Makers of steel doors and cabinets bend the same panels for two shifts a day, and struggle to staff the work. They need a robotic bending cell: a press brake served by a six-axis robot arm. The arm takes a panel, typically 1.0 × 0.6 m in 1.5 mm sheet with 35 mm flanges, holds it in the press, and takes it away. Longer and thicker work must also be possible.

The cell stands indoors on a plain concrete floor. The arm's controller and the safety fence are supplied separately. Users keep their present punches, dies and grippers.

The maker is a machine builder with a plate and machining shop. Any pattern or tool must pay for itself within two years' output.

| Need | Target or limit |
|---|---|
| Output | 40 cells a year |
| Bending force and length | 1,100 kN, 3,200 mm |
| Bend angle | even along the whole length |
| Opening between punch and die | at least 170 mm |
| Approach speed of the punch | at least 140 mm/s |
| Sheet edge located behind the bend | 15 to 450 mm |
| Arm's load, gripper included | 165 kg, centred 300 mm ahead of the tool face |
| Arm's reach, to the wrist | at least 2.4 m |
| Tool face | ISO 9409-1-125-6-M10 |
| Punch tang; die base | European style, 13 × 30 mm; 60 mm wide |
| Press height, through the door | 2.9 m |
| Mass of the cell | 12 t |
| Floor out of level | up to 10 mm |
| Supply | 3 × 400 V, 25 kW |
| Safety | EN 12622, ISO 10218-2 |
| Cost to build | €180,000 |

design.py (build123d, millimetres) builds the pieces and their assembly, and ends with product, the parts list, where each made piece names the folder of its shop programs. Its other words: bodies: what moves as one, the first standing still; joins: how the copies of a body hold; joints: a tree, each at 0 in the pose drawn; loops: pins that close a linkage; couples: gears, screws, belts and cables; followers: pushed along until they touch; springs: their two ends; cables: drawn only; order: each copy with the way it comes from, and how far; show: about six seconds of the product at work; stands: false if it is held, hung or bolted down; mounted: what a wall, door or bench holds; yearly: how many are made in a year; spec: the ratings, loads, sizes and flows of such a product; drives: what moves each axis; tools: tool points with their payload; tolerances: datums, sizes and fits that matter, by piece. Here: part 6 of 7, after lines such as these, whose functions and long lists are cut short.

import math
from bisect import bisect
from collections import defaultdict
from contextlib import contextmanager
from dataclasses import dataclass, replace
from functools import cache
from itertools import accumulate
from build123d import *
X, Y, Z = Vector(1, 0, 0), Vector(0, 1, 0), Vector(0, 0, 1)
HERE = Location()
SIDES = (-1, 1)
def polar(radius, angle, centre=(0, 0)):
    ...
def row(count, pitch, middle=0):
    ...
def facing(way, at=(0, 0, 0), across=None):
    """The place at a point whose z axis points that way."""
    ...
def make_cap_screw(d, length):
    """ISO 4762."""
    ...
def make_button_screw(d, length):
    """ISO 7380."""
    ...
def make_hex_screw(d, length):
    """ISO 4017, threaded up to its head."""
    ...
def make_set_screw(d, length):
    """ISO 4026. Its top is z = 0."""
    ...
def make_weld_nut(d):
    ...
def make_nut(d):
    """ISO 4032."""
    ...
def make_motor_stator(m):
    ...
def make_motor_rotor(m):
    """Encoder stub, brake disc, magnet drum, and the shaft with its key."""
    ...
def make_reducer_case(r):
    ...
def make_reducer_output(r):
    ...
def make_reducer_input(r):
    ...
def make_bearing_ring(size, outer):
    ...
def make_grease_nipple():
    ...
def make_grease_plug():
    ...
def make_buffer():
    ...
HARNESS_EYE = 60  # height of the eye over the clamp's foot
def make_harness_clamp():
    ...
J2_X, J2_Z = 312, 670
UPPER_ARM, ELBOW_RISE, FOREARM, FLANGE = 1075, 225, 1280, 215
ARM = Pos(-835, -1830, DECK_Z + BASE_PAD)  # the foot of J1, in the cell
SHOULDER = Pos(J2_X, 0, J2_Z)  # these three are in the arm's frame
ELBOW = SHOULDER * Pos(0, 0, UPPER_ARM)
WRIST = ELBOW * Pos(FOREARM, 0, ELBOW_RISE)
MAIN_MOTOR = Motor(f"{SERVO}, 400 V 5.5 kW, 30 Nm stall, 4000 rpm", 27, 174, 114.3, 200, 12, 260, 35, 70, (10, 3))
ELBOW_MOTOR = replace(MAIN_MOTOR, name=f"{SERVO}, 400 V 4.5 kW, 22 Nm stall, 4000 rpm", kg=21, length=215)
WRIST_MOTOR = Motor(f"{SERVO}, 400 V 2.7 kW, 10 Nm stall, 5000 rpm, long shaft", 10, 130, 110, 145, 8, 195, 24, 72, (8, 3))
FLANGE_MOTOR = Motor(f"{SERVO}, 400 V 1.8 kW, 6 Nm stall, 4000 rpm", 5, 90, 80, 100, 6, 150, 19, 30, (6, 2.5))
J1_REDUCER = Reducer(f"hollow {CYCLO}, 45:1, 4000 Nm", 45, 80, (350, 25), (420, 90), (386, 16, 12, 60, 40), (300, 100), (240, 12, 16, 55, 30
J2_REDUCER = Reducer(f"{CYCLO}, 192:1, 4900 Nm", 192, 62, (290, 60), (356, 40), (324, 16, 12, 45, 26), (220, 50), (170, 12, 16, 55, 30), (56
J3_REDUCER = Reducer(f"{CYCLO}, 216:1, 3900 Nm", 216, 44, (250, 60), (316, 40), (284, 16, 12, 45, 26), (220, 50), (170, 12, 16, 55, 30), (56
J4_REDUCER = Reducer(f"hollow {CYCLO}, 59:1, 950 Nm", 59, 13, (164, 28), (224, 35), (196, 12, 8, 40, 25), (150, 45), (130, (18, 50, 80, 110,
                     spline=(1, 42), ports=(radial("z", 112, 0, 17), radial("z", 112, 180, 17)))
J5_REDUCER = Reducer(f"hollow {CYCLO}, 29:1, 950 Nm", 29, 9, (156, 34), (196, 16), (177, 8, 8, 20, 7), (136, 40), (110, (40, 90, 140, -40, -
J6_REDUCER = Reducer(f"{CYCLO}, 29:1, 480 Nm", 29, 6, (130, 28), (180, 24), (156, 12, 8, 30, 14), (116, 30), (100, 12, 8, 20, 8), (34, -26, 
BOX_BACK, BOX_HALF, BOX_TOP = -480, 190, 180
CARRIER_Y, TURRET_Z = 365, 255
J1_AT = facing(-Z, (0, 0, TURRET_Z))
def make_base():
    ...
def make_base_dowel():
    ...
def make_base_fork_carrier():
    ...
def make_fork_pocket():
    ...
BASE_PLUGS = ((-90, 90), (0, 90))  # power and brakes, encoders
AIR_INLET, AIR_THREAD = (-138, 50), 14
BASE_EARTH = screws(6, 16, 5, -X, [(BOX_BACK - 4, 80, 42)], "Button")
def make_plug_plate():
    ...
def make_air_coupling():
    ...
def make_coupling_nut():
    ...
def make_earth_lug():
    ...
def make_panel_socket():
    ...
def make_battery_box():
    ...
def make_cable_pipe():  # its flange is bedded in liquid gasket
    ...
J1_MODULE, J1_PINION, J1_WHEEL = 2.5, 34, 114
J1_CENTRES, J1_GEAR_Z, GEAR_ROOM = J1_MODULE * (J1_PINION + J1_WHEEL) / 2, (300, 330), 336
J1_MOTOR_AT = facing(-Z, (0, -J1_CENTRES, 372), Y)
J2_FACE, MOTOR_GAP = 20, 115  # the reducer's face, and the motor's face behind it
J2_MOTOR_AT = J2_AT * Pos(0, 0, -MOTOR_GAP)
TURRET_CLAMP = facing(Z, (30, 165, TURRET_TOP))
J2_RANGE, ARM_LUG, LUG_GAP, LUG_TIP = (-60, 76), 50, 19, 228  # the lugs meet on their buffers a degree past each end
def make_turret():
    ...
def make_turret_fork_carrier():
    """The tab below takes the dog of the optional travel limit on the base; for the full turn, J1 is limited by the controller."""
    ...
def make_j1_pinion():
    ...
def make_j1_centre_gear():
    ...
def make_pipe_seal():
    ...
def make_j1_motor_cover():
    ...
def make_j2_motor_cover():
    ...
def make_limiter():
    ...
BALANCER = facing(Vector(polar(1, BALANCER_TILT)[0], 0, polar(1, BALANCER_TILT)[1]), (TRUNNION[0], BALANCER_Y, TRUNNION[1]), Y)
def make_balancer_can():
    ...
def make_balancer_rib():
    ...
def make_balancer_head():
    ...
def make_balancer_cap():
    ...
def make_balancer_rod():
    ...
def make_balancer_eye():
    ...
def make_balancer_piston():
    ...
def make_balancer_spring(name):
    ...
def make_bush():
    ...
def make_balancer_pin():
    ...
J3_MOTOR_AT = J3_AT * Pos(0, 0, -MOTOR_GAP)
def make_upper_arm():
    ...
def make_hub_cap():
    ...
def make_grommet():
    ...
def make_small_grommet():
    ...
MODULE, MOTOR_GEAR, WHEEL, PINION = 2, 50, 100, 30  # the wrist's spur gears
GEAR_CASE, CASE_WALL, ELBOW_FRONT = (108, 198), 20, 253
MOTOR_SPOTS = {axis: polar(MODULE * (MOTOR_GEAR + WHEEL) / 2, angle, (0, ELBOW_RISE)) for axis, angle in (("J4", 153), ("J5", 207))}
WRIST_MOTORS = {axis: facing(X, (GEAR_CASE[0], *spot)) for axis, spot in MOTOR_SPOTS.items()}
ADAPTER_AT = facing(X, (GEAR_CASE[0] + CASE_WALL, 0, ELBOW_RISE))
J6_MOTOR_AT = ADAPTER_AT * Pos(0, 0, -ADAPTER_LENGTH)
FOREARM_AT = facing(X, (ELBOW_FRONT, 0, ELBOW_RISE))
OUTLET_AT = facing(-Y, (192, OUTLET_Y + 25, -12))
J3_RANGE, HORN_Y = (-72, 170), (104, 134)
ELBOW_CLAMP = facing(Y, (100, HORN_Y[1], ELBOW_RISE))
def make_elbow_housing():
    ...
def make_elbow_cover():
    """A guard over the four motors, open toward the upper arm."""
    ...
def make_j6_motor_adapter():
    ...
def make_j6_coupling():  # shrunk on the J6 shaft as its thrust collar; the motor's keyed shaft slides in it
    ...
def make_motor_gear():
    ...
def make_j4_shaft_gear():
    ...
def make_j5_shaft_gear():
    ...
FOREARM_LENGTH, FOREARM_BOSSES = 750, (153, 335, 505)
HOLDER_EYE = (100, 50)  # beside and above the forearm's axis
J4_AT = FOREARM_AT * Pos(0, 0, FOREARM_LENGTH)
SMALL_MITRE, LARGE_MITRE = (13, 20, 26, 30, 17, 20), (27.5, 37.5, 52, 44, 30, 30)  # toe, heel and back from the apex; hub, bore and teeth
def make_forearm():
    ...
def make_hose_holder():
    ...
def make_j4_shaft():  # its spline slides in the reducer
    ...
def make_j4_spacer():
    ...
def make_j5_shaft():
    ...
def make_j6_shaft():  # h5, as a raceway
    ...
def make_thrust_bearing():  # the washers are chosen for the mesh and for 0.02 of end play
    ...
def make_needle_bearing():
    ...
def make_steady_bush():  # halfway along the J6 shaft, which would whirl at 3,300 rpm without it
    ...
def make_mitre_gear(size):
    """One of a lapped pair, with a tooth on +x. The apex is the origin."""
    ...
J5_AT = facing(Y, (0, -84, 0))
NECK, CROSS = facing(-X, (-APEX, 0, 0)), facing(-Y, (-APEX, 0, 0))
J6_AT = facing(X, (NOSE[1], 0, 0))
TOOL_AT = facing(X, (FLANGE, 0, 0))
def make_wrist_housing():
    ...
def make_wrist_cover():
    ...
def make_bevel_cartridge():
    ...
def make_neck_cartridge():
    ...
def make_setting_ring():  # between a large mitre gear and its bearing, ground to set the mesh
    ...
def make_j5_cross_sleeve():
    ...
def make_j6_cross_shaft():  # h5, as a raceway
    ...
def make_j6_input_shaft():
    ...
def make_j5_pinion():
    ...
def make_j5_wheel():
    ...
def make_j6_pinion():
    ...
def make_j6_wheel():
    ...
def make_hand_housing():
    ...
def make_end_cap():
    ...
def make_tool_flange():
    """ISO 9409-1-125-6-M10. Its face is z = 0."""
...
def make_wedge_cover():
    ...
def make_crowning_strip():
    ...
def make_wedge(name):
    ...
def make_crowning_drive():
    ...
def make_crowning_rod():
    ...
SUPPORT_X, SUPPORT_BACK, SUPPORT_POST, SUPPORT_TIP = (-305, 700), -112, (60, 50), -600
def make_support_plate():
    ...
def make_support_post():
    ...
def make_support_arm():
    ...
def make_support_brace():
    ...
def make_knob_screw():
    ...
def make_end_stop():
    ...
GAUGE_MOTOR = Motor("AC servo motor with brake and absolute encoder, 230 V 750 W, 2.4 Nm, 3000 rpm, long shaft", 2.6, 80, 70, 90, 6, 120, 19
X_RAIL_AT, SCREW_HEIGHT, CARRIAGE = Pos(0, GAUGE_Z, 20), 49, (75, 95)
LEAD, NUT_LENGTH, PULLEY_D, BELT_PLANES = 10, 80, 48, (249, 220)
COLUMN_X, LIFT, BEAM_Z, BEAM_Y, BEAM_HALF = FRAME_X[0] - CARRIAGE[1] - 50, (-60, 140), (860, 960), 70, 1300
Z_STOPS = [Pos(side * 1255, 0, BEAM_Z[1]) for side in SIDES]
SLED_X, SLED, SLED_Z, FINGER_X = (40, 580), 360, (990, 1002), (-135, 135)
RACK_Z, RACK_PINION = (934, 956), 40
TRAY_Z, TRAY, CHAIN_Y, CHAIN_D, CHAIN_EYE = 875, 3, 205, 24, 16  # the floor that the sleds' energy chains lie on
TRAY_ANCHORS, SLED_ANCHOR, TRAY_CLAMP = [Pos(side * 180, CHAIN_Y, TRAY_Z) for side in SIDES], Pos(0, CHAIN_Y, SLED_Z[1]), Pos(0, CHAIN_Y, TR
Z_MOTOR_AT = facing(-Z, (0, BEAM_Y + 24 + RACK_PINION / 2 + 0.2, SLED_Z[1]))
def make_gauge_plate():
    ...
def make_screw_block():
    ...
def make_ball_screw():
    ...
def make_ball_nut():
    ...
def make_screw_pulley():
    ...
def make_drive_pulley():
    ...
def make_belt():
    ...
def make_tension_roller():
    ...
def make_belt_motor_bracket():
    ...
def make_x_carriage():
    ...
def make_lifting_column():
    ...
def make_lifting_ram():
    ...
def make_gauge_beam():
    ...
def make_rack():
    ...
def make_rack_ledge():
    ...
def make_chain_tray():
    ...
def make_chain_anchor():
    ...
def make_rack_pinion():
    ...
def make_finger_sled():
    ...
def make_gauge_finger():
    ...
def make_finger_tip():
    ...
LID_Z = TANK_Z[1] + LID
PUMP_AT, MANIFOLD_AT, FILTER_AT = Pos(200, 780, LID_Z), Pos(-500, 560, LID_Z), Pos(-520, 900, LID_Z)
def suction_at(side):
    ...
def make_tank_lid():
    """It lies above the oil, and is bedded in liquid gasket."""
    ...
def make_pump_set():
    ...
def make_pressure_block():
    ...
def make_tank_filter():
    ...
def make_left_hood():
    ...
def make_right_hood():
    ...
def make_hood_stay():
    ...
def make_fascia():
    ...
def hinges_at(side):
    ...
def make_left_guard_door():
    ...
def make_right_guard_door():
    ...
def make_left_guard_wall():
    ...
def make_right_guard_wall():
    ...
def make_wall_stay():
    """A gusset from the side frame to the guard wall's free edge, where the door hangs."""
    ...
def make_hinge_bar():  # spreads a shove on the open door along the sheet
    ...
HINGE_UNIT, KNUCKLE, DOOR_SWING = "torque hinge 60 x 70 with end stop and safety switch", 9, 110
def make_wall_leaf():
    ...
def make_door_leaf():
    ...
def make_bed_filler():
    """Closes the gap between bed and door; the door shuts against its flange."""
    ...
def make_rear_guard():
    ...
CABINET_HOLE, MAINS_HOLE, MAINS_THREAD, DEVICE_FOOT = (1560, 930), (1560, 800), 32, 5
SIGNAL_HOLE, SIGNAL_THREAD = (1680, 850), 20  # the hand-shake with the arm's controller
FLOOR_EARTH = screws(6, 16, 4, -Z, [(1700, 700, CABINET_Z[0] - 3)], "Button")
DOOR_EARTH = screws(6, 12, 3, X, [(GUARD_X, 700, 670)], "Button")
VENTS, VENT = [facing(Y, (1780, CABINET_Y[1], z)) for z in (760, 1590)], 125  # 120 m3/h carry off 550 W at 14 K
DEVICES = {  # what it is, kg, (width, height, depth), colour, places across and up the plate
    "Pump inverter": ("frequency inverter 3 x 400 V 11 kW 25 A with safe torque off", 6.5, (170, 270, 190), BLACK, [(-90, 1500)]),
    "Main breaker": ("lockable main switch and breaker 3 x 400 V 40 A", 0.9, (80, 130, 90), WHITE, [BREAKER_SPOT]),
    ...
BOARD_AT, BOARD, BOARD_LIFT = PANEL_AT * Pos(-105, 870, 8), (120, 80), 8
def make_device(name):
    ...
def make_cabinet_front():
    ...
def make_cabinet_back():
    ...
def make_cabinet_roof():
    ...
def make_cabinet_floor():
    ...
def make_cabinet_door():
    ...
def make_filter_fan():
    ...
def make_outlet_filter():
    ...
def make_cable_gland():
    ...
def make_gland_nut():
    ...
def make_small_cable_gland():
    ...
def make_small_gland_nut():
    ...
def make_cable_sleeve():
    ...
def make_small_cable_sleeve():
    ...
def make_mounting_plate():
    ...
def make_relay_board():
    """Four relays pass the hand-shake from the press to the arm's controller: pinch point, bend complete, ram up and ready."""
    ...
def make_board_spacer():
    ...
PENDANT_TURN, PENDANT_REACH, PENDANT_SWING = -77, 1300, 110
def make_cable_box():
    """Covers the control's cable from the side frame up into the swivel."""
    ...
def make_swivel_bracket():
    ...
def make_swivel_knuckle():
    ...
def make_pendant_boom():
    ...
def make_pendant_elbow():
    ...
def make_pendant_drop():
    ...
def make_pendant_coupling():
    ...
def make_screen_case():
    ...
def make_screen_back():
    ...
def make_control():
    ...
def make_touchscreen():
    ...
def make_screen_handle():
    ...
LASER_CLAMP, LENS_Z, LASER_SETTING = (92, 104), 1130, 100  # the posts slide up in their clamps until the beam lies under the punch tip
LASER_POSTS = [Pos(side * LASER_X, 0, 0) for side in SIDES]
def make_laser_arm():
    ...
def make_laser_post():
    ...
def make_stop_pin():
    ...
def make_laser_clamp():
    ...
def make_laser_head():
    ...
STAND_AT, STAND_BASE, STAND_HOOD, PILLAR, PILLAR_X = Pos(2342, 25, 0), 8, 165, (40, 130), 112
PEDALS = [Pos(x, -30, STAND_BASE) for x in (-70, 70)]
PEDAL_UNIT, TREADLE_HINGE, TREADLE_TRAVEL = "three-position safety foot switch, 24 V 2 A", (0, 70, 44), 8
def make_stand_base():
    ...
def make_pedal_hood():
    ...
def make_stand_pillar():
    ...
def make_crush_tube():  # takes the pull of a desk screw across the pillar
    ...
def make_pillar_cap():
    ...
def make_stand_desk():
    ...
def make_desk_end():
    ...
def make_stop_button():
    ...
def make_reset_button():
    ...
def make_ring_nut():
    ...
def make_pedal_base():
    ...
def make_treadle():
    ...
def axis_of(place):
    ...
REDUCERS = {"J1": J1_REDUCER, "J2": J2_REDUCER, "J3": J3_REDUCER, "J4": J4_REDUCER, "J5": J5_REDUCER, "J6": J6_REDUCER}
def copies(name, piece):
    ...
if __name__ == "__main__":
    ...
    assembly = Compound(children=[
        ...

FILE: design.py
        *copies("Gland ring", make_gland_ring()),  # Gland ring
        *copies("Cylinder cap", make_cylinder_cap()),  # Cylinder cap
        *copies("Cap backup ring", make_cap_backup_ring()),  # Cap backup ring
        *copies("Cylinder ring", make_cylinder_ring()),  # Cylinder ring
        *copies("Pipe union", make_pipe_union()),  # Pipe union
        *copies("Seat cup", make_seat_cup()),  # Seat cup
        *copies("Seat ball", make_seat_ball()),  # Seat ball
        *copies("Rod shoe", make_rod_shoe()),  # Rod shoe
        *copies("Valve block", make_valve_block()),  # Valve block
        *copies("Holding pipe", make_holding_pipe()),  # Holding pipe
        *copies("Guide slipper", make_guide_slipper()),  # Guide slipper
        *copies("Ram", make_ram()),  # Ram
        *copies("Guide shim", make_guide_shim()),  # Guide shim
        *copies("Guide keeper", make_guide_keeper()),  # Guide keeper
        *copies("Grease nipple", make_grease_nipple()),  # Grease nipple
        *copies("Left scale bracket", make_left_scale_bracket()),  # Left scale bracket
        *copies("Bracket bush", make_bracket_bush()),  # Bracket bush
        *copies("Scale body", make_scale_body()),  # Scale body
        *copies("Scale reader", make_scale_reader()),  # Scale reader
        *copies("Reader arm", make_reader_arm()),  # Reader arm
        *copies("Right scale bracket", make_right_scale_bracket()),  # Right scale bracket
        *copies("Crowning strip", make_crowning_strip()),  # Crowning strip
        *copies("Centre wedge", make_wedge("Centre wedge")),  # Centre wedge
        *copies("Inner wedge", make_wedge("Inner wedge")),  # Inner wedge
        *copies("Middle wedge", make_wedge("Middle wedge")),  # Middle wedge
        *copies("Outer wedge", make_wedge("Outer wedge")),  # Outer wedge
        *copies("End wedge", make_wedge("End wedge")),  # End wedge
        *copies("Crowning drive", make_crowning_drive()),  # Crowning drive
        *copies("Crowning rod", make_crowning_rod()),  # Crowning rod
        *copies("Die holder", make_die_holder()),  # Die holder
        *copies("Rear cheek", make_rear_cheek()),  # Rear cheek
        *copies("Front cheek", make_front_cheek()),  # Front cheek
        *copies("Bed scale", make_bed_scale()),  # Bed scale
        *copies("Wedge cover", make_wedge_cover()),  # Wedge cover

        *copies("Die", make_die()),  # Die
        *copies("Die clip", make_die_clip()),  # Die clip
        *copies("Clamp wedge", make_clamp_wedge()),  # Clamp wedge
        *copies("Clamp body", make_clamp_body()),  # Clamp body
        *copies("Clamp hanger", make_clamp_hanger()),  # Clamp hanger
        *copies("Punch", make_punch()),  # Punch
        *copies("Clamp jaw", make_clamp_jaw()),  # Clamp jaw
        *copies("Support rail", make_rail(SUPPORT_GUIDE)),  # Support rail
        *copies("Support runner", make_runner(SUPPORT_GUIDE)),  # Support runner
        *copies("End stop", make_end_stop()),  # End stop
        *copies("Support plate", make_support_plate()),  # Support plate
        *copies("Support post", make_support_post()),  # Support post
        *copies("Support arm", make_support_arm()),  # Support arm
        *copies("Support brace", make_support_brace()),  # Support brace
        *copies("Knob screw", make_knob_screw()),  # Knob screw
        *copies("Belt motor bracket", make_belt_motor_bracket()),  # Belt motor bracket
        *copies("Gauge motor stator", make_motor_stator(GAUGE_MOTOR)),  # Gauge motor stator
        *copies("Gauge motor rotor", make_motor_rotor(GAUGE_MOTOR)),  # Gauge motor rotor
        *copies("Drive pulley", make_drive_pulley()),  # Drive pulley
        *copies("Gauge plate", make_gauge_plate()),  # Gauge plate
        *copies("X rail", make_rail(X_GUIDE)),  # X rail
        *copies("X runner", make_runner(X_GUIDE)),  # X runner
        *copies("Ball screw", make_ball_screw()),  # Ball screw
        *copies("Ball nut", make_ball_nut()),  # Ball nut
        *copies("Screw block", make_screw_block()),  # Screw block
        *copies("Screw pulley", make_screw_pulley()),  # Screw pulley
        *copies("Belt", make_belt()),  # Belt
        *copies("X carriage", make_x_carriage()),  # X carriage
        *copies("Lifting column", make_lifting_column()),  # Lifting column
        *copies("Lifting ram", make_lifting_ram()),  # Lifting ram
        *copies("Tension roller", make_tension_roller()),  # Tension roller
        *copies("Gauge beam", make_gauge_beam()),  # Gauge beam
        *copies("Rack ledge", make_rack_ledge()),  # Rack ledge
        *copies("Chain tray", make_chain_tray()),  # Chain tray
        *copies("Rack", make_rack()),  # Rack
        *copies("Chain anchor", make_chain_anchor()),  # Chain anchor
        *copies("Harness clamp", make_harness_clamp()),  # Harness clamp
        *copies("Z rail", make_rail(Z_GUIDE)),  # Z rail
        *copies("Z runner", make_runner(Z_GUIDE)),  # Z runner
        *copies("Finger sled", make_finger_sled()),  # Finger sled
        *copies("Rack pinion", make_rack_pinion()),  # Rack pinion
        *copies("Gauge finger", make_gauge_finger()),  # Gauge finger
        *copies("Finger tip", make_finger_tip()),  # Finger tip
        *copies("Tank lid", make_tank_lid()),  # Tank lid
        *copies("Pump set", make_pump_set()),  # Pump set
        *copies("Pressure block", make_pressure_block()),  # Pressure block
        *copies("Tank filter", make_tank_filter()),  # Tank filter
        *copies("Cabinet floor", make_cabinet_floor()),  # Cabinet floor
        *copies("Cabinet front", make_cabinet_front()),  # Cabinet front
        *copies("Cabinet back", make_cabinet_back()),  # Cabinet back
        *copies("Weld nut M5", make_weld_nut(5)),  # Weld nut M5
        *copies("Cabinet roof", make_cabinet_roof()),  # Cabinet roof
        *copies("Mounting plate", make_mounting_plate()),  # Mounting plate
        *copies("Cable sleeve", make_cable_sleeve()),  # Cable sleeve
        *copies("Small cable sleeve", make_small_cable_sleeve()),  # Small cable sleeve
        *copies("Cable gland", make_cable_gland()),  # Cable gland
        *copies("Gland nut", make_gland_nut()),  # Gland nut
        *copies("Small cable gland", make_small_cable_gland()),  # Small cable gland
        *copies("Small gland nut", make_small_gland_nut()),  # Small gland nut
        *copies("Earth lug", make_earth_lug()),  # Earth lug
        *copies("Pump inverter", make_device("Pump inverter")),  # Pump inverter
        *copies("Main breaker", make_device("Main breaker")),  # Main breaker
        *copies("Contactor", make_device("Contactor")),  # Contactor
        *copies("Branch breakers", make_device("Branch breakers")),  # Branch breakers
        *copies("Servo drive", make_device("Servo drive")),  # Servo drive
        *copies("Power supply", make_device("Power supply")),  # Power supply
        *copies("Circuit protector", make_device("Circuit protector")),  # Circuit protector
        *copies("Safety relay", make_device("Safety relay")),  # Safety relay
        *copies("Valve amplifier", make_device("Valve amplifier")),  # Valve amplifier
        *copies("Terminal strip", make_device("Terminal strip")),  # Terminal strip
        *copies("Board spacer", make_board_spacer()),  # Board spacer
        *copies("Relay board", make_relay_board()),  # Relay board
        *copies("Filter fan", make_filter_fan()),  # Filter fan
        *copies("Outlet filter", make_outlet_filter()),  # Outlet filter
        *copies("Cabinet door", make_cabinet_door()),  # Cabinet door
        *copies("Laser arm", make_laser_arm()),  # Laser arm
        *copies("Laser post", make_laser_post()),  # Laser post
        *copies("Stop pin", make_stop_pin()),  # Stop pin
        *copies("Small grommet", make_small_grommet()),  # Small grommet
        *copies("Laser head", make_laser_head()),  # Laser head
        *copies("Laser clamp", make_laser_clamp()),  # Laser clamp
        *copies("Hood stay", make_hood_stay()),  # Hood stay
        *copies("Bed filler", make_bed_filler()),  # Bed filler
        *copies("Left guard wall", make_left_guard_wall()),  # Left guard wall
        *copies("Wall stay", make_wall_stay()),  # Wall stay
        *copies("Left guard door", make_left_guard_door()),  # Left guard door
        *copies("Wall leaf", make_wall_leaf()),  # Wall leaf
        *copies("Door leaf", make_door_leaf()),  # Door leaf
        *copies("Hinge bar", make_hinge_bar()),  # Hinge bar
        *copies("Right guard wall", make_right_guard_wall()),  # Right guard wall
        *copies("Right guard door", make_right_guard_door()),  # Right guard door
        *copies("Fascia", make_fascia()),  # Fascia
        *copies("Left hood", make_left_hood()),  # Left hood
        *copies("Right hood", make_right_hood()),  # Right hood
        *copies("Rear guard", make_rear_guard()),  # Rear guard
        *copies("Swivel bracket", make_swivel_bracket()),  # Swivel bracket
        *copies("Swivel knuckle", make_swivel_knuckle()),  # Swivel knuckle
        *copies("Pendant boom", make_pendant_boom()),  # Pendant boom
        *copies("Pendant elbow", make_pendant_elbow()),  # Pendant elbow
        *copies("Pendant drop", make_pendant_drop()),  # Pendant drop
        *copies("Screen case", make_screen_case()),  # Screen case
        *copies("Weld nut M4", make_weld_nut(4)),  # Weld nut M4
        *copies("Weld nut M6", make_weld_nut(6)),  # Weld nut M6
        *copies("Screen back", make_screen_back()),  # Screen back
        *copies("Control", make_control()),  # Control
        *copies("Touchscreen", make_touchscreen()),  # Touchscreen
        *copies("Screen handle", make_screen_handle()),  # Screen handle
        *copies("Pendant coupling", make_pendant_coupling()),  # Pendant coupling
        *copies("Cable box", make_cable_box()),  # Cable box
        *copies("Stand base", make_stand_base()),  # Stand base
        *copies("Pedal hood", make_pedal_hood()),  # Pedal hood
        *copies("Stand pillar", make_stand_pillar()),  # Stand pillar
        *copies("Crush tube", make_crush_tube()),  # Crush tube
        *copies("Pillar cap", make_pillar_cap()),  # Pillar cap
        *copies("Stand desk", make_stand_desk()),  # Stand desk
        *copies("Desk end", make_desk_end()),  # Desk end
        *copies("Stop button", make_stop_button()),  # Stop button
        *copies("Ring nut", make_ring_nut()),  # Ring nut
        *copies("Reset button", make_reset_button()),  # Reset button
        *copies("Pedal base", make_pedal_base()),  # Pedal base
        *copies("Treadle", make_treadle()),  # Treadle
        *copies("Deck", make_deck()),  # Deck
        *copies("Platform joist", make_platform_joist()),  # Platform joist
        *copies("Foot plate", make_foot_plate()),  # Foot plate
        *copies("Platform side tube", make_platform_side_tube()),  # Platform side tube
        *copies("Platform long tube", make_platform_long_tube()),  # Platform long tube
        *copies("Levelling foot", make_levelling_foot()),  # Levelling foot
        *copies("Turret", make_turret()),  # Turret
        *copies("Pipe seal", make_pipe_seal()),  # Pipe seal
        *copies("Bush", make_bush()),  # Bush
        *copies("J1 reducer case", make_reducer_case(J1_REDUCER)),  # J1 reducer case
        *copies("J1 reducer output", make_reducer_output(J1_REDUCER)),  # J1 reducer output
        *copies("J1 reducer input", make_reducer_input(J1_REDUCER)),  # J1 reducer input
        *copies("J1 centre gear", make_j1_centre_gear()),  # J1 centre gear
        *copies("Base", make_base()),  # Base
        *copies("Cable pipe", make_cable_pipe()),  # Cable pipe
        *copies("Base dowel", make_base_dowel()),  # Base dowel
        *copies("Plug plate", make_plug_plate()),  # Plug plate
        *copies("Air coupling", make_air_coupling()),  # Air coupling
        *copies("Coupling nut", make_coupling_nut()),  # Coupling nut
        *copies("Panel socket", make_panel_socket()),  # Panel socket
        *copies("Battery box", make_battery_box()),  # Battery box
        *copies("Base fork carrier", make_base_fork_carrier()),  # Base fork carrier
        *copies("Base fork pocket", make_fork_pocket()),  # Base fork pocket
        *copies("Turret fork carrier", make_turret_fork_carrier()),  # Turret fork carrier
        *copies("Turret fork pocket", make_fork_pocket()),  # Turret fork pocket
        *copies("Main motor stator", make_motor_stator(MAIN_MOTOR)),  # Main motor stator
        *copies("Main motor rotor", make_motor_rotor(MAIN_MOTOR)),  # Main motor rotor
        *copies("J1 pinion", make_j1_pinion()),  # J1 pinion
        *copies("Grease plug", make_grease_plug()),  # Grease plug
        *copies("J2 reducer case", make_reducer_case(J2_REDUCER)),  # J2 reducer case
        *copies("J2 reducer output", make_reducer_output(J2_REDUCER)),  # J2 reducer output
        *copies("J2 reducer input", make_reducer_input(J2_REDUCER)),  # J2 reducer input
        *copies("J2 motor cover", make_j2_motor_cover()),  # J2 motor cover
        *copies("Limiter", make_limiter()),  # Limiter
        *copies("Upper arm", make_upper_arm()),  # Upper arm
        *copies("Buffer", make_buffer()),  # Buffer
        *copies("Balancer head", make_balancer_head()),  # Balancer head
        *copies("Balancer can", make_balancer_can()),  # Balancer can
        *copies("Balancer rib", make_balancer_rib()),  # Balancer rib
        *copies("Balancer rod", make_balancer_rod()),  # Balancer rod
        *copies("Balancer eye", make_balancer_eye()),  # Balancer eye
        *copies("Outer balancer spring", make_balancer_spring("Outer balancer spring")),  # Outer balancer spring
        *copies("Middle balancer spring", make_balancer_spring("Middle balancer spring")),  # Middle balancer spring
        *copies("Inner balancer spring", make_balancer_spring("Inner balancer spring")),  # Inner balancer spring
        *copies("Balancer piston", make_balancer_piston()),  # Balancer piston
        *copies("Balancer cap", make_balancer_cap()),  # Balancer cap
        *copies("Balancer pin", make_balancer_pin()),  # Balancer pin
        *copies("J1 motor cover", make_j1_motor_cover()),  # J1 motor cover
        *copies("Elbow housing", make_elbow_housing()),  # Elbow housing
        *copies("J3 reducer case", make_reducer_case(J3_REDUCER)),  # J3 reducer case
        *copies("J3 reducer output", make_reducer_output(J3_REDUCER)),  # J3 reducer output
        *copies("J3 reducer input", make_reducer_input(J3_REDUCER)),  # J3 reducer input
        *copies("Elbow motor stator", make_motor_stator(ELBOW_MOTOR)),  # Elbow motor stator
        *copies("Elbow motor rotor", make_motor_rotor(ELBOW_MOTOR)),  # Elbow motor rotor
        *copies("Hub cap", make_hub_cap()),  # Hub cap
        *copies("Grommet", make_grommet()),  # Grommet
        *copies("J6 motor adapter", make_j6_motor_adapter()),  # J6 motor adapter
        *copies("J5 shaft", make_j5_shaft()),  # J5 shaft
        *copies("J5 shaft gear", make_j5_shaft_gear()),  # J5 shaft gear
        *copies("Bearing 6806 outer", make_bearing_ring("6806", True)),  # Bearing 6806 outer
        *copies("Bearing 6806 inner", make_bearing_ring("6806", False)),  # Bearing 6806 inner
        *copies("Steady bush", make_steady_bush()),  # Steady bush
        *copies("Needle bearing", make_needle_bearing()),  # Needle bearing
        *copies("Forearm", make_forearm()),  # Forearm
        *copies("Bearing 6009 outer", make_bearing_ring("6009", True)),  # Bearing 6009 outer
        *copies("Bearing 6009 inner", make_bearing_ring("6009", False)),  # Bearing 6009 inner
        *copies("J4 shaft", make_j4_shaft()),  # J4 shaft
        *copies("J4 spacer", make_j4_spacer()),  # J4 spacer
        *copies("J4 shaft gear", make_j4_shaft_gear()),  # J4 shaft gear
        *copies("Hose holder", make_hose_holder()),  # Hose holder
        *copies("J4 reducer case", make_reducer_case(J4_REDUCER)),  # J4 reducer case
        *copies("J4 reducer output", make_reducer_output(J4_REDUCER)),  # J4 reducer output
        *copies("J4 reducer input", make_reducer_input(J4_REDUCER)),  # J4 reducer input
        *copies("Wrist motor stator", make_motor_stator(WRIST_MOTOR)),  # Wrist motor stator
        *copies("Wrist motor rotor", make_motor_rotor(WRIST_MOTOR)),  # Wrist motor rotor
        *copies("Motor gear", make_motor_gear()),  # Motor gear
        *copies("Neck cartridge", make_neck_cartridge()),  # Neck cartridge
        *copies("Setting ring", make_setting_ring()),  # Setting ring
        *copies("Large mitre gear", make_mitre_gear(LARGE_MITRE)),  # Large mitre gear
        *copies("J6 shaft", make_j6_shaft()),  # J6 shaft
        *copies("Thrust bearing", make_thrust_bearing()),  # Thrust bearing
        *copies("Small mitre gear", make_mitre_gear(SMALL_MITRE)),  # Small mitre gear
        *copies("J6 coupling", make_j6_coupling()),  # J6 coupling
        *copies("Flange motor stator", make_motor_stator(FLANGE_MOTOR)),  # Flange motor stator
        *copies("Flange motor rotor", make_motor_rotor(FLANGE_MOTOR)),  # Flange motor rotor
        *copies("Elbow cover", make_elbow_cover()),  # Elbow cover
        *copies("Wrist housing", make_wrist_housing()),  # Wrist housing
        *copies("J5 cross sleeve", make_j5_cross_sleeve()),  # J5 cross sleeve
        *copies("Bevel cartridge", make_bevel_cartridge()),  # Bevel cartridge
        *copies("J6 cross shaft", make_j6_cross_shaft()),  # J6 cross shaft
        *copies("J5 reducer case", make_reducer_case(J5_REDUCER)),  # J5 reducer case
        *copies("J5 reducer output", make_reducer_output(J5_REDUCER)),  # J5 reducer output
        *copies("J5 reducer input", make_reducer_input(J5_REDUCER)),  # J5 reducer input
        *copies("J5 pinion", make_j5_pinion()),  # J5 pinion
        *copies("J5 wheel", make_j5_wheel()),  # J5 wheel
        *copies("J6 pinion", make_j6_pinion()),  # J6 pinion
        *copies("J6 wheel", make_j6_wheel()),  # J6 wheel
        *copies("Wrist cover", make_wrist_cover()),  # Wrist cover
        *copies("Hand housing", make_hand_housing()),  # Hand housing
        *copies("Bearing 6303 outer", make_bearing_ring("6303", True)),  # Bearing 6303 outer
        *copies("Bearing 6303 inner", make_bearing_ring("6303", False)),  # Bearing 6303 inner
        *copies("J6 input shaft", make_j6_input_shaft()),  # J6 input shaft
        *copies("J6 reducer case", make_reducer_case(J6_REDUCER)),  # J6 reducer case
        *copies("J6 reducer output", make_reducer_output(J6_REDUCER)),  # J6 reducer output
        *copies("J6 reducer input", make_reducer_input(J6_REDUCER)),  # J6 reducer input
        *copies("End cap", make_end_cap()),  # End cap
        *copies("Tool flange", make_tool_flange()),  # Tool flange
        *copies("Dowel", make_dowel()),  # Dowel
        *copies("Gripper spacer", make_gripper_spacer()),  # Gripper spacer
        *copies("Gripper plate", make_gripper_plate()),  # Gripper plate
        *copies("Ejector", make_ejector()),  # Ejector
        *copies("Gripper bar", make_gripper_bar()),  # Gripper bar
        *copies("Cup stem", make_cup_stem()),  # Cup stem
        *copies("Suction cup", make_suction_cup()),  # Suction cup
        *copies("Door panel", make_door_panel()),  # Door panel
        *copies("Nut M4", make_nut(4)),  # Nut M4
        *copies("Nut M5", make_nut(5)),  # Nut M5
        *copies("Nut M6", make_nut(6)),  # Nut M6
        *copies("Nut M8", make_nut(8)),  # Nut M8
        *copies("Nut M16", make_nut(16)),  # Nut M16
        *copies("Nut M20", make_nut(20)),  # Nut M20
        *copies("Button screw M5x12", make_button_screw(5, 12)),  # Button screw M5x12
        *copies("Button screw M5x16", make_button_screw(5, 16)),  # Button screw M5x16
        *copies("Button screw M6x12", make_button_screw(6, 12)),  # Button screw M6x12
        *copies("Button screw M6x16", make_button_screw(6, 16)),  # Button screw M6x16
        *copies("Button screw M8x16", make_button_screw(8, 16)),  # Button screw M8x16
        *copies("Cap screw M3x14", make_cap_screw(3, 14)),  # Cap screw M3x14
        *copies("Cap screw M4x10", make_cap_screw(4, 10)),  # Cap screw M4x10
        *copies("Cap screw M4x12", make_cap_screw(4, 12)),  # Cap screw M4x12
        *copies("Cap screw M4x16", make_cap_screw(4, 16)),  # Cap screw M4x16
        *copies("Cap screw M5x10", make_cap_screw(5, 10)),  # Cap screw M5x10
        *copies("Cap screw M5x12", make_cap_screw(5, 12)),  # Cap screw M5x12
        *copies("Cap screw M5x16", make_cap_screw(5, 16)),  # Cap screw M5x16
        *copies("Cap screw M5x20", make_cap_screw(5, 20)),  # Cap screw M5x20
        *copies("Cap screw M5x25", make_cap_screw(5, 25)),  # Cap screw M5x25
        *copies("Cap screw M5x35", make_cap_screw(5, 35)),  # Cap screw M5x35
        *copies("Cap screw M5x45", make_cap_screw(5, 45)),  # Cap screw M5x45
        *copies("Cap screw M6x16", make_cap_screw(6, 16)),  # Cap screw M6x16
        *copies("Cap screw M6x20", make_cap_screw(6, 20)),  # Cap screw M6x20
        *copies("Cap screw M6x25", make_cap_screw(6, 25)),  # Cap screw M6x25
        *copies("Cap screw M6x50", make_cap_screw(6, 50)),  # Cap screw M6x50
        *copies("Cap screw M8x20", make_cap_screw(8, 20)),  # Cap screw M8x20
        *copies("Cap screw M8x25", make_cap_screw(8, 25)),  # Cap screw M8x25
        *copies("Cap screw M8x30", make_cap_screw(8, 30)),  # Cap screw M8x30
        *copies("Cap screw M8x35", make_cap_screw(8, 35)),  # Cap screw M8x35
        *copies("Cap screw M8x40", make_cap_screw(8, 40)),  # Cap screw M8x40
        *copies("Cap screw M8x50", make_cap_screw(8, 50)),  # Cap screw M8x50
        *copies("Cap screw M8x55", make_cap_screw(8, 55)),  # Cap screw M8x55
        *copies("Cap screw M8x70", make_cap_screw(8, 70)),  # Cap screw M8x70
        *copies("Cap screw M8x80", make_cap_screw(8, 80)),  # Cap screw M8x80
        *copies("Cap screw M10x25", make_cap_screw(10, 25)),  # Cap screw M10x25
        *copies("Cap screw M10x30", make_cap_screw(10, 30)),  # Cap screw M10x30
        *copies("Cap screw M10x35", make_cap_screw(10, 35)),  # Cap screw M10x35
        *copies("Cap screw M10x40", make_cap_screw(10, 40)),  # Cap screw M10x40
        *copies("Cap screw M10x110", make_cap_screw(10, 110)),  # Cap screw M10x110
        *copies("Cap screw M10x120", make_cap_screw(10, 120)),  # Cap screw M10x120
        *copies("Cap screw M10x140", make_cap_screw(10, 140)),  # Cap screw M10x140
        *copies("Cap screw M12x20", make_cap_screw(12, 20)),  # Cap screw M12x20
        *copies("Cap screw M12x35", make_cap_screw(12, 35)),  # Cap screw M12x35
        *copies("Cap screw M12x40", make_cap_screw(12, 40)),  # Cap screw M12x40
        *copies("Cap screw M12x45", make_cap_screw(12, 45)),  # Cap screw M12x45
        *copies("Cap screw M12x60", make_cap_screw(12, 60)),  # Cap screw M12x60
        *copies("Cap screw M12x120", make_cap_screw(12, 120)),  # Cap screw M12x120
        *copies("Cap screw M12x130", make_cap_screw(12, 130)),  # Cap screw M12x130
        *copies("Cap screw M12x160", make_cap_screw(12, 160)),  # Cap screw M12x160
        *copies("Cap screw M16x45", make_cap_screw(16, 45)),  # Cap screw M16x45
        *copies("Cap screw M16x55", make_cap_screw(16, 55)),  # Cap screw M16x55
        *copies("Cap screw M16x70", make_cap_screw(16, 70)),  # Cap screw M16x70
        *copies("Cap screw M20x55", make_cap_screw(20, 55)),  # Cap screw M20x55
        *copies("Cap screw M20x65", make_cap_screw(20, 65)),  # Cap screw M20x65
        *copies("Cap screw M20x80", make_cap_screw(20, 80)),  # Cap screw M20x80
        *copies("Cap screw M20x110", make_cap_screw(20, 110)),  # Cap screw M20x110
        *copies("Cap screw M20x180", make_cap_screw(20, 180)),  # Cap screw M20x180
        *copies("Hex screw M20x90", make_hex_screw(20, 90)),  # Hex screw M20x90
        *copies("Set screw M5x6", make_set_screw(5, 6)),  # Set screw M5x6
        *copies("Set screw M5x10", make_set_screw(5, 10)),  # Set screw M5x10
        *copies("Set screw M6x6", make_set_screw(6, 6)),  # Set screw M6x6
        *copies("Set screw M8x8", make_set_screw(8, 8)),  # Set screw M8x8
    ])


def spot(frame, x=0, y=0, z=0):
    return [round(v, 2) + 0.0 for v in (frame * Pos(x, y, z)).position]


def hinge(name, on_body, moves, at, axis, span=None, **more):
    return {"name": name, "type": "hinge", "on": on_body, "moves": moves, "at": list(at), "axis": list(axis), **({"range": list(span)} if span else {}), **more}


def slide(name, on_body, moves, at, axis, span, **more):
    return {**hinge(name, on_body, moves, at, axis, span, **more), "type": "slide"}


def shaft(body, on_body, frame, axis):
    return hinge(body, on_body, body, spot(frame), axis)


def couple(follows, drive, ratio, follower, driver, **more):
    return {"follows": follows, "drive": drive, "ratio": ratio, "between": [follower, driver], **more}


def drive(joint, unit, k, rated, peak, speed, **more):
    return {"joint": joint, "by": [f"{unit} motor stator-{k}", f"{unit} motor rotor-{k}"], "rated": rated, "peak": peak, "speed": speed, "brake": True, **more}


AT_ELBOW, AT_WRIST = ARM * ELBOW, ARM * WRIST
BALANCER_STROKE = 145  # with J2 full forward
ARM_JOINTS = [
    hinge("J1", "frame", "turret", spot(ARM, z=TURRET_Z), Z, (-180, 180)),
    hinge("J2", "turret", "upper arm", spot(ARM * SHOULDER), Y, J2_RANGE),
    hinge("J3", "upper arm", "elbow", spot(AT_ELBOW), -Y, J3_RANGE),
    hinge("J4", "elbow", "wrist", spot(AT_ELBOW * J4_AT), X, (-360, 360)),
    hinge("J5", "wrist", "hand", spot(AT_WRIST), -Y, (-125, 125)),
    hinge("J6", "hand", "tool", spot(AT_WRIST * TOOL_AT), X, (-360, 360)),
    hinge("balancer swing", "turret", "balancer", spot(ARM * BALANCER), Y),
    slide("balancer stroke", "balancer", "balancer rod", spot(ARM * BALANCER), axis_of(BALANCER), (0, BALANCER_STROKE)),
    shaft("J1 input", "turret", ARM * J1_AT, Z),
    shaft("J1 rotor", "turret", ARM * J1_MOTOR_AT, Z),
    shaft("J2 input", "turret", ARM * J2_MOTOR_AT, Y),
    shaft("J3 input", "elbow", AT_ELBOW * J3_MOTOR_AT, -Y),
    shaft("J4 input", "elbow", AT_ELBOW * FOREARM_AT, X),
    shaft("J4 rotor", "elbow", AT_ELBOW * WRIST_MOTORS["J4"], X),
    shaft("J5 rotor", "elbow", AT_ELBOW * WRIST_MOTORS["J5"], X),
    shaft("J5 shaft", "wrist", AT_ELBOW * ADAPTER_AT, X),
    shaft("J6 shaft", "wrist", AT_ELBOW * J6_MOTOR_AT, X),
    shaft("J5 cross shaft", "wrist", AT_WRIST * CROSS, -Y),
    shaft("J6 idler shaft", "wrist", AT_WRIST * CROSS, -Y),
    shaft("J5 input", "wrist", AT_WRIST * J5_AT, -Y),
    shaft("J6 cross shaft", "hand", AT_WRIST * J5_AT, -Y),
    shaft("J6 input", "hand", AT_WRIST * J6_AT, X)]
ARM_COUPLES = [
    *(couple(f"{j} input", j, r.ratio * (-1 if j in ("J1", "J3") else 1), f"{j} reducer input-1", f"{j} reducer output-1", unit=True) for j, r in REDUCERS.items()),
    couple("J1 rotor", "J1 input", -J1_WHEEL / J1_PINION, "J1 pinion-1", "J1 centre gear-1"),
    couple("J4 rotor", "J4 input", -WHEEL / MOTOR_GEAR, "Motor gear-1", "J4 shaft gear-1"),
    couple("J5 cross shaft", "J5 input", -WHEEL / PINION, "J5 pinion-1", "J5 wheel-1"),
    couple("J5 shaft", "J5 cross shaft", 1, "Large mitre gear-1", "Large mitre gear-2"),
    couple("J5 rotor", "J5 shaft", -WHEEL / MOTOR_GEAR, "Motor gear-2", "J5 shaft gear-1"),
    couple("J6 cross shaft", "J6 input", -1, "Small mitre gear-3", "Small mitre gear-4"),
    couple("J6 idler shaft", "J6 cross shaft", -WHEEL / PINION, "J6 pinion-1", "J6 wheel-1"),
    couple("J6 shaft", "J6 idler shaft", 1, "Small mitre gear-1", "Small mitre gear-2")]
ARM_DRIVES = [  # rated: the motor's stall torque through the gearing at 80%, within the reducer's rating
    drive("J1", "Main", 1, 3600, 9800, 110),
    drive("J2", "Main", 2, 4600, 11000, 110),
    drive("J3", "Elbow", 1, 3800, 9000, 110),
    drive("J4", "Wrist", 1, 920, 1900, 150),
    drive("J5", "Wrist", 2, 920, 1900, 150, **{"with": "J4"}),
    drive("J6", "Flange", 1, 460, 920, 220, **{"with": "J4"})]
SLED_END = Z_STOPS[1].position.X - 15 - SLED / 2
SUPPORT_END, SUPPORT_GAP = SUPPORT_STOPS[1].position.X - 15 - SUPPORT_GUIDE.runner[1] / 2, SUPPORT_X[1] - SUPPORT_X[0] - SUPPORT_GUIDE.runner[1]
AT_BEAM = Pos(0, GAUGE_Y, 0)
PRESS_JOINTS = [
    slide("ram", "frame", "ram", (0, 0, RAM_Z[0]), Z, STROKE),
    *(slide(f"{hand} laser", "ram", f"{hand} laser", spot(post, 0, 10, LASER_Z), Z, (0, LASER_SETTING), holds_by=[f"Laser clamp-{k}", f"Laser post-{k}"])
      for k, (hand, post) in enumerate(zip(("left", "right"), LASER_POSTS), 1)),
    slide("X", "frame", "gauge", (0, GAUGE_Y, GAUGE_Z), Y, GAUGE_TRAVEL),
    slide("R", "gauge", "beam", (0, GAUGE_Y, BEAM_Z[0]), Z, LIFT),
    slide("Z1", "beam", "sled 1", spot(AT_BEAM, SLED_X[0], 0, SLED_Z[0]), X, (-SLED_END - SLED_X[0], SLED_END - SLED - SLED_X[0]), after={"Z2": SLED_END - SLED_X[1]}),
    slide("Z2", "beam", "sled 2", spot(AT_BEAM, SLED_X[1], 0, SLED_Z[0]), X, (SLED - SLED_END - SLED_X[1], SLED_END - SLED_X[1]), after={"Z1": -SLED_END - SLED_X[0]}),
    slide("V", "frame", "crowning strip", (0, 0, BED_Z[1]), X, (0, CROWN_TRAVEL)),
    slide("crown", "frame", "die holder", (0, 0, HOLDER_Z[0]), Z, (0, CROWN_TRAVEL * WEDGE_SLOPE)),  # the rise of its middle; the holder bows and its ends stay down
    slide("left support", "frame", "left support", spot(SUPPORT_RAIL_AT, SUPPORT_X[0]), X, (-SUPPORT_END - SUPPORT_X[0], SUPPORT_GAP), holds_by=["Knob screw-1", "Support rail-1"]),
    slide("right support", "frame", "right support", spot(SUPPORT_RAIL_AT, SUPPORT_X[1]), X, (-SUPPORT_GAP, SUPPORT_END - SUPPORT_X[1]), holds_by=["Knob screw-2", "Support rail-1"]),
    slide("stand", "frame", "stand", spot(STAND_AT), X, (0, 700), loose=True),  # it stands free on the floor, anywhere within its cable
    hinge("pendant", "frame", "pendant", spot(SWIVEL_AT), Z, (0, PENDANT_SWING), holds_by=["Swivel bracket-1", "Swivel knuckle-1"]),
    *(hinge(f"{hand} door", "frame", f"{hand} door", spot(hinges_at(side)[0], z=KNUCKLE), Z * side, (0, DOOR_SWING), holds_by=[f"Wall leaf-{2 + side}", f"Door leaf-{2 + side}"])
      for side, hand in zip(SIDES, ("left", "right"))),
    *(hinge(f"treadle {k}", "stand", f"treadle {k}", spot(STAND_AT * place, *TREADLE_HINGE), X, (0, TREADLE_TRAVEL), holds_by=[f"Pedal base-{k}", f"Treadle-{k}"]) for k, place in enumerate(PEDALS, 1)),  # the switch's own spring holds it up
    shaft("X rotor", "frame", BELT_MOTOR_AT, Y),
    *(shaft(name, "frame", wall * Pos(0, SCREW_Z, SCREW_HEIGHT), Y) for name, wall in zip(("left screw", "right screw"), GAUGE_SIDES)),
    *(shaft(f"Z{k} rotor", f"sled {k}", AT_BEAM * Pos(x, 0, 0) * Z_MOTOR_AT, Z) for k, x in enumerate(SLED_X, 1))]
PRESS_COUPLES = [
    couple("left screw", "X", -360 / LEAD, "Ball screw-1", "Ball nut-1", unit=True),
    {"follows": "X rotor", "drive": "left screw", "between": ["Drive pulley-2", "Screw pulley-1"], "belt": "Belt-1"},
    {"follows": "right screw", "drive": "X rotor", "between": ["Screw pulley-2", "Drive pulley-1"], "belt": "Belt-2"},
    *(couple(f"Z{k} rotor", f"Z{k}", -360 / (math.pi * RACK_PINION), f"Rack pinion-{k}", "Rack-1", unit=True) for k in (1, 2))]
PRESS_DRIVES = [
    {"joint": "ram", "by": ["Cylinder barrel-1", "Piston rod-1"], "rated": 1100000, "peak": 1100000, "speed": 160, "brake": True},  # both 160 bores at 27.5 MPa, 11.5 mm/s on the pump; the brake is the holding valves
    drive("X", "Gauge", 1, 1300, 3900, 400),
    {"joint": "R", "by": ["Lifting column-1", "Lifting ram-1"], "rated": 5000, "peak": 7500, "speed": 150, "brake": True},  # both columns together
    drive("Z1", "Gauge", 2, 110, 330, 800),
    drive("Z2", "Gauge", 3, 110, 330, 800),
    {"joint": "V", "by": ["Crowning drive-1", "Crowning rod-1"], "rated": 10000, "peak": 10000, "speed": 2, "brake": True}]  # the brake is its self-locking screw


# ---------------------------------------------------------------- Cables and hoses


def way(body, frame, *spots):
    """Points that a cable passes, in a frame that a body carries. Each is (x, y, z), or that and the cable's direction there."""
    return [(body, (frame * Pos(*s[:3])).position, Vector(Plane(frame).from_local_coords(s[3])) - frame.position if len(s) > 3 else None) for s in spots]


def cable(d, *legs, finish="black rubber"):
    points = [point for leg in legs for point in leg]
    near = [(points[max(k - 1, 0)][1], points[min(k + 1, len(points) - 1)][1]) for k in range(len(points))]
    ways = [(given or (at - a).normalized() + (b - at).normalized()).normalized() for (_, at, given), (a, b) in zip(points, near)]
    return {"d": d, "finish": finish, "through": [[body, [round(v, 1) + 0.0 for v in at], [round(v, 3) + 0.0 for v in along]] for (body, at, _), along in zip(points, ways)]}

def lane(k, points):
    """The place of one cable in a bundle: the bundle's middle, a ring of six, then two rings of twelve."""
    u, v = polar(*((0, 0) if k == 0 else (9, 60 * k) if k < 7 else (17, 30 * k) if k < 19 else (25, 30 * k + 15)))
    return [(body, (facing(along.normalized(), at) * Pos(u, v)).position, along) for body, at, along in points]


def through_clamp(body, place, side):
    return way(body, place, *((0, side * y, HARNESS_EYE, Y * side) for y in (-12, 12)))


def from_base(k, plug, legs=4):
    """From a socket of the base up the pipe in J1 to the clamp on the turret, round J2 through the upper arm, and round J3 to the clamp on the elbow."""
    trunk = [way("frame", ARM, (-200, 0, 65, X), (0, 0, 135, Z)) + way("turret", ARM, (0, 0, 365, Z)),
             way("turret", ARM, (14, 60, 418, Vector(1, 4, 0))) + through_clamp("turret", ARM * TURRET_CLAMP, 1) + way("turret", ARM, (230, 360, 470, Vector(2, 1, 1)))
             + way("upper arm", ARM * SHOULDER, (0, 240, 0, -Y), (30, 165, 110, Z), (62, 205, 400, Z), (72, 226, 750, Z), (25, 228, 980, Z), (0, 298, UPPER_ARM, Y)),
             way("elbow", AT_ELBOW, (70, 400, 90, Vector(1, 0, 1)), (125, 280, 160, -Y)) + through_clamp("elbow", AT_ELBOW * ELBOW_CLAMP, -1),
             way("elbow", AT_ELBOW, (10, 200, 315, -X), (-160, 150, 240, -Y))]
    return way("frame", ARM, (BOX_BACK - 4, *plug, X)) + lane(k, [point for leg in trunk[:legs] for point in leg])


def to_j1(side):
    end = -J1_CENTRES + side * 0.35 * MAIN_MOTOR.square
    return way("turret", ARM, (-30, -55, 430 + 8 * side), (-170 + 8 * side, -100, 420), (-130 + 10 * side, -225, 450, Z), (-125, -200 + 20 * side, 620, Z), (-60, end, 672, X), (0, end, 618, -Z))


def to_j2(side):
    socket = J2_FACE - MOTOR_GAP - MAIN_MOTOR.length + 22
    under = [(230, socket + 20, J2_Z - 72), (J2_X + 10, socket, J2_Z - 72, X), (J2_X + 61, socket, J2_Z - 16, Z)] if side > 0 else [(J2_X - 77, socket, J2_Z, X)]
    return way("turret", ARM, (20, -60, 450 + 10 * side), (110, -100, 580 + 10 * side), (J2_X - 135, -140, J2_Z + 10 * side, Vector(2, -1, 0)), (J2_X - 102, -200, J2_Z - 10 * side, -Y), *under)


def to_elbow_motor(axis, side):
    """The power plug (1) or the encoder plug (-1) of a motor on the elbow."""
    y, z = MOTOR_SPOTS.get(axis, (0, 0))
    spots = {"J3": [(-150, -20, 90), (-82, -100, 72, -Y), (-78, -180, 66, -Y), (-61, -197, 16, -Z)] if side > 0 else [(-185, -25, 0), (-88, -100, -76, -Y), (-72, -185, -72), (0, -199, -68, X), (61, -195, -16, Z)],
             "J6": [(-150, 31.5 * side + 30, ELBOW_RISE), (-73, 31.5 * side, ELBOW_RISE, X)],
             "outlet": [(-130, -20, 95), (60, -45, 106, X), (100, -78, 55, -Z), (125, -92, 5, X), (OUTLET_AT.position.X, OUTLET_AT.position.Y, OUTLET_AT.position.Z, -Y)]}
    inner = [(-110, 20, z), (-62, y + 57, z, -Y)]
    outer = [(-110, 20, ELBOW_RISE + (z - ELBOW_RISE) / 6), (-62, -130, ELBOW_RISE + (z - ELBOW_RISE) / 6, -Y), (-62, y - 45.5, z - math.copysign(12, z - ELBOW_RISE), Z * (z - ELBOW_RISE))]
    return way("elbow", AT_ELBOW, *spots.get(axis, inner if side > 0 else outer))


def to_gripper(k):
    """Through the holders on the far side of the forearm, with a loop for the wrist; while a gripper is on, the controller keeps J4 and J6 to half a turn each way."""
    y, z = HOLDER_EYE[0] + 9 * (k - 0.5), ELBOW_RISE + HOLDER_EYE[1]
    return (way("elbow", AT_ELBOW, (170, 190 + 9 * k, 300, X), (ELBOW_FRONT + 10, 180 + 9 * k, z, X), *((ELBOW_FRONT + boss, y, z, X) for boss in FOREARM_BOSSES))
            + way("wrist", AT_WRIST, (-240, y + 90, 0, X)) + way("hand", AT_WRIST, (90, y + 130, 0, X)) + way("tool", AT_WRIST * TOOL_AT, (180, 20 * k - 10, 90, Z), (124, 20 * k - 10, PLATE_TOP + 52, -X)))


def vacuum_hose(x, y):
    side = math.copysign(1, y)
    return cable(6, way("tool", AT_WRIST * TOOL_AT, (112 + x / 40, 26 * side, PLATE_TOP + 54, Y * side), (110 + x / 20, 150 * side, PLATE_TOP + 50), ((x + 110) / 2, 150 * side, 50), (x, y, PLATE_TOP + BAR - 76, Z)), finish="#2f6fd0 plastic")


def plug(name, k=0, shift=0):
    (_, height, depth), _, spots = DEVICES[name][2:]
    return PANEL_AT * Pos(spots[k][0] + shift, spots[k][1] - height / 2 + 15, depth - 12)


def link(d, source, load):
    """A lead within the cabinet."""
    middle = (source.position + load.position) / 2
    return cable(d, way("frame", source, (0, 0, 0, Z)), way("frame", HERE, (1720, middle.Y, middle.Z)), way("frame", load, (0, 0, 0, -Z)))


def earth(start, screw_set, *between):
    """An earth wire to its lug, which lies under the nut of a button screw or under the head of a cap screw."""
    lug = (22, 0, -screw_set.grip - 2 if screw_set.kind == "Button" else 2, -X)
    return cable(5, way("frame", start, (0, 0, 0, Z)), way("frame", HERE, *between), way("frame", screw_set.places[0], lug), finish="#9acd32 plastic")


def from_cabinet(k, source):
    """From a device through the side frame, and back to the rear of the press."""
    return way("frame", source, (0, 0, 0, Z)) + lane(k, way("frame", HERE, (1700, 900, 960, -Z), (1440, *CABLE_WAY, -X), (1340, *CABLE_WAY, -X), (1230, 1130, 900, Y)))


def through_floor(source):
    return way("frame", source, (0, 0, 0, Z)) + way("frame", HERE, (1690, 900, 760, -Z), (*CABINET_HOLE, CABINET_Z[0] + 12, -Z), (*CABINET_HOLE, 120, -Z))


def overhead(side, z):
    """Up the back, and across under the rear tie for the left side."""
    return way("frame", HERE, (1200, 1190, z - 150, Z), *[(0, 1170, z, -X)] * (side < 0), (side * 1200, 1000, z, -Y))


def through_throat(side, z):
    return overhead(side, z + 200) + way("frame", HERE, (side * 1270, 480, z + 20, -Y), (side * CYLINDER_X, 300, z, X * side))


def hanging_loop():
    """From the clamp on the upper rear tie to the one on the beam's tray, with slack for X and R."""
    return through_clamp("frame", Pos(0, *TIES[2]) * TIE_CLAMP, -1) + way("frame", HERE, (0, 1230, 1050, -Z)) + through_clamp("beam", AT_BEAM * TRAY_CLAMP, -1)


def energy_chain(k):
    """Out along the tray, and back over itself to a sled."""
    side, body = SIDES[k - 1], f"sled {k}"
    sled = AT_BEAM * Pos(SLED_X[k - 1], 0, 0) * SLED_ANCHOR
    return (way("beam", AT_BEAM * TRAY_ANCHORS[k - 1], *((side * x, 0, CHAIN_EYE, X * side) for x in (-20, 20)))
            + way(body, sled, *((side * x, 0, CHAIN_EYE, X * -side) for x in (110, 20, -20))))


def to_gauge_motor(k, side):
    """The drives in their order: X, the two columns, the two sleds."""
    if k == 0:
        return (way("frame", HERE, (1100, 1170, 350), (150, 1170, 330 + 10 * side, -X)) + lane(2 + side, through_clamp("frame", Pos(0, *TIES[3]) * TIE_CLAMP, -1))
                + way("frame", HERE, (10 * side, 900, 60, -Y), (side * 150, 110, 400, Z), (side * 80, 62, SCREW_Z, X * -side)) + way("frame", BELT_MOTOR_AT, (*GAUGE_MOTOR.sockets[side > 0], Z)))
    hand = SIDES[(k + 1) % 2]
    to_beam = way("frame", HERE, (1150, 1170, 1700, Z), (200, 1170, 1900 + 10 * k + 4 * side, -X)) + lane(k if side < 0 else 5 + 2 * k, hanging_loop())
    if k < 3:
        x = hand * COLUMN_X + 15 * side
        return to_beam + way("beam", AT_BEAM, (hand * 150, 110 + 8 * side, TRAY_Z + 8, X * hand), (hand * 1150, 110 + 8 * side, TRAY_Z + 8, X * hand)) + way("gauge", HERE, (x, GAUGE_Y + 160, 330, -Z), (x, GAUGE_Y, 290, Z))
    sled = AT_BEAM * Pos(SLED_X[k - 3], 0, 0)
    chain = [(body, at + Y * 5 * side, along) for body, at, along in energy_chain(k - 2)]
    return to_beam + way("beam", AT_BEAM, (hand * 70, 160, TRAY_Z + 30)) + chain + way(f"sled {k - 2}", sled, (-hand * 70, CHAIN_Y - 10, 1090, Z)) + way(
        f"sled {k - 2}", sled * Z_MOTOR_AT, (28 * side, 0, -170, Z), (*GAUGE_MOTOR.sockets[side > 0], Z))


def valve_at(side):
    return TURNED_IN[side > 0] * VALVE_AT


def hoses(side):
    """Pressure, prefill from the tank, and return. Both sides of the piston are shut off in the block, before any hose."""
    feed = [(-590, 560, LID_Z + 50, -X)] if side < 0 else [(-500, 500, LID_Z + 50, -Y), (-300, 400, 2200, X)]
    return [cable(20, way("frame", HERE, *feed, (side * 1000, 380, 2250)), way("frame", valve_at(side), (0, 16, VALVE_LENGTH, -Z))),
            cable(NIPPLE[0] + 4, way("frame", valve_at(side) * PREFILL_PORT, (0, 0, 45, Z)), way("frame", suction_at(side), (0, 0, 45, -Z))),
            cable(26, way("frame", valve_at(side), (0, -14, VALVE_LENGTH, Z)), way("frame", HERE, (side * 1050, 520, 2220), (side * 950, 800, 2170), *[(600, 1020, 2190, -X)] * (side > 0),
                                                                                 (FILTER_AT.position.X + 50 * side, FILTER_AT.position.Y, LID_Z + 55, X * -side)))]


def to_valve(k, source, side, *end):
    return from_cabinet(k, source) + way("frame", HERE, (1180, 1140, 1750, Z), *[(0, 1140, 1950, -X)] * (side < 0), (side * 1200, 900, 2200), (side * 1180, 480, 2500 - 4 * k, -Y)) + way("frame", valve_at(side), *end)


# The arm. Its controller stands apart; the cables end at the two sockets of the base.
#   400 V from six servo amplifiers, 45 A peak for J1 to J3 and 25 A for the wrist: one 10 cable to each motor, with the 24 V 1.5 A of its brake.
#   5 V 0.3 A and the 6 V battery: one 6 cable to each absolute encoder.
#   24 V 2 A and signals: one 8 cable to the outlet on the elbow, one to the ejector's valves and vacuum switch. Air at 0.6 MPa: one 8 hose.
# The press.
#   3 x 400 V 40 A with neutral and earth from the works, through main breaker and contactor, in 6 mm2: the inverter feeds the 11 kW pump (22 A) by a 14 cable.
#   Earth: from the terminal strip to the frame, the cabinet and its door; every motor cable has its own earth core.
#   230 V, 5 A each, behind a 10 A branch breaker: five servo drives for X, both columns of R, Z1 and Z2, by 8 cables with the brakes' 24 V, and 5 cables from the encoders.
#   The leads of columns and sleds hang in a conduit from the rear tie to the beam, and those of each sled go on in an energy chain.
#   24 V 20 A from the power supply, through the circuit protector: 8 A to the safety controller, 8 A to the valve amplifier, 1 A to the cabinet's fan.
#   The valve amplifier is the control's input and output module. It drives both servo valves, the pressure block and the crowning drive, and reads both scales.
#   Its bus runs through the five servo drives to the inverter, and takes their set values, enables and states.
#   The stop button, foot switches, laser guard and door hinges go to the safety controller. It alone feeds the holding and safety valves of both cylinders, on two channels,
#   and watches their spools, by a 7 cable to each block; without current they shut and the ram stands. It also drops the contactor, and the safe torque off of the drives and the inverter.
#   It passes the foot switches to the control, and is told the mute point, by a lead to the valve amplifier.
#   The control has its 24 V and its bus through the support arm. The relay board passes the hand-shake to the terminal strip, and the arm's "sheet placed" and "clear" come back from there to the valve amplifier.
#   From there one 12 cable takes the hand-shake and both stop channels to the arm's controller. The cell's fence is the user's; its gate goes into the same channels.
DRIVE_CHAIN = [("Servo drive", k) for k in range(5)[::-1]] + [("Pump inverter", 0)]
MOTOR_LEADS = ((1, 10, BASE_PLUGS[0]), (-1, 6, BASE_PLUGS[1]))  # which plug, diameter, socket
ARM_CABLES = [
    *(cable(d, from_base(12 + 2 * k + (side > 0), socket, 1), route(side)) for k, route in enumerate((to_j1, to_j2)) for side, d, socket in MOTOR_LEADS),
    *(cable(d, from_base(k + 1 if side < 0 else 7 + k, socket), to_elbow_motor(axis, side)) for k, axis in enumerate(("J3", "J4", "J5", "J6")) for side, d, socket in MOTOR_LEADS),
    cable(8, from_base(0, BASE_PLUGS[1]), to_elbow_motor("outlet", 1)),
    cable(8, from_base(5, BASE_PLUGS[1], 3), to_gripper(0)),
    cable(8, from_base(6, AIR_INLET, 3), to_gripper(1), finish="#2f6fd0 plastic"),
    cable(4, way("frame", ARM, (BOX_BACK - 4, 95, 90, X), (BOX_BACK + 50, 48, 90, -Y), (BOX_BACK - 4, 8, 90, -X))),
    earth(ARM * facing(X, (BOX_BACK - 4, BASE_PLUGS[0][0], 80)), BASE_EARTH.at(ARM), spot(ARM, BOX_BACK + 60, 40, 50), spot(ARM, BOX_BACK + 30, 130, 46)),
    *(vacuum_hose(x, side * BAR_Y) for x in CUPS for side in SIDES)]
PRESS_CABLES = [
    cable(20, way("frame", plug("Main breaker"), (0, 0, 0, Z)), way("frame", HERE, (1780, 860, 1300, -Z), (1690, MAINS_HOLE[1], 800), (*MAINS_HOLE, CABINET_Z[0] + 12, -Z), (*MAINS_HOLE, 0, -Z))),
    cable(12, way("frame", plug("Terminal strip", shift=60), (0, 0, 0, Z)), way("frame", HERE, (1610, 865, 735), (*SIGNAL_HOLE, CABINET_Z[0] + 12, -Z), (*SIGNAL_HOLE, 0, -Z))),
    link(5, plug("Main breaker", shift=8), plug("Terminal strip", shift=20)), link(5, plug("Safety relay", shift=4), plug("Terminal strip", shift=40)),
    earth(plug("Terminal strip", shift=-130), MAIN_EARTH.at(PANEL_AT), (1500, 740, 715), (1440, 770, 690)),
    earth(plug("Terminal strip", shift=-124), FLOOR_EARTH, (1620, 700, 720), (1770, 700, 670)),
    earth(plug("Terminal strip", shift=-118), DOOR_EARTH, (1650, 720, 780), (1860, 780, 680)),
    cable(4, way("frame", plug("Circuit protector", shift=20), (0, 0, 0, Z)), way("frame", HERE, (1760, 850, 900)), way("frame", VENTS[0], (0, -60, -60, Z))),
    link(14, plug("Main breaker", shift=18), plug("Contactor")), link(14, plug("Contactor", shift=12), plug("Pump inverter", shift=40)),
    link(12, plug("Main breaker", shift=-18), plug("Branch breakers", shift=40)), link(8, plug("Branch breakers", shift=35), plug("Power supply")), link(14, plug("Contactor", shift=-12), plug("Branch breakers", shift=25)),
    *(link(6, plug("Branch breakers", shift=14 * k - 42), plug("Servo drive", k)) for k in range(5)),
    link(8, plug("Power supply", shift=20), plug("Circuit protector", shift=-20)), link(6, plug("Circuit protector", shift=-6), plug("Safety relay")), link(6, plug("Circuit protector", shift=6), plug("Valve amplifier")),
    link(5, plug("Safety relay", shift=-18), plug("Contactor", shift=-6)), link(6, plug("Safety relay", shift=-4), plug("Valve amplifier", shift=-58)),
    link(6, plug("Terminal strip", shift=100), plug("Valve amplifier", shift=58)),
    *(link(5, plug(*a, shift), plug(*b, shift - 2)) for first, shift in (("Valve amplifier", 6), ("Safety relay", -4)) for a, b in zip([(first, 0), *DRIVE_CHAIN], DRIVE_CHAIN)),  # bus, and safe torque off
    link(6, plug("Valve amplifier", shift=-50), BOARD_AT * Pos(5, 33, 15)), *(link(4, BOARD_AT * Pos(x, -33, 15), plug("Terminal strip", shift=x - 70)) for x in row(4, 24)),
    cable(14, from_cabinet(0, plug("Pump inverter")), way("frame", HERE, (1100, 1150, 1700, Z), (500, 1150, 2200), (PUMP_AT.position.X, PUMP_AT.position.Y + 190, LID_Z + 160, -Y))),
    *(cable(d, from_cabinet(7 + k if side > 0 else 1 + k, plug("Servo drive", k, 12 * side)), to_gauge_motor(k, side)) for k in range(5) for side, d in ((1, 8), (-1, 5))),
    *(cable(7, to_valve(13 + side, plug("Valve amplifier", shift=12 * side), side, (0, 160, 107, -Y))) for side in SIDES),
    *(cable(7, to_valve(24 + 2 * side, plug("Safety relay", shift=13 * side), side, (0, 120, 55, -Y), (0, 38, 55, -Y))) for side in SIDES),
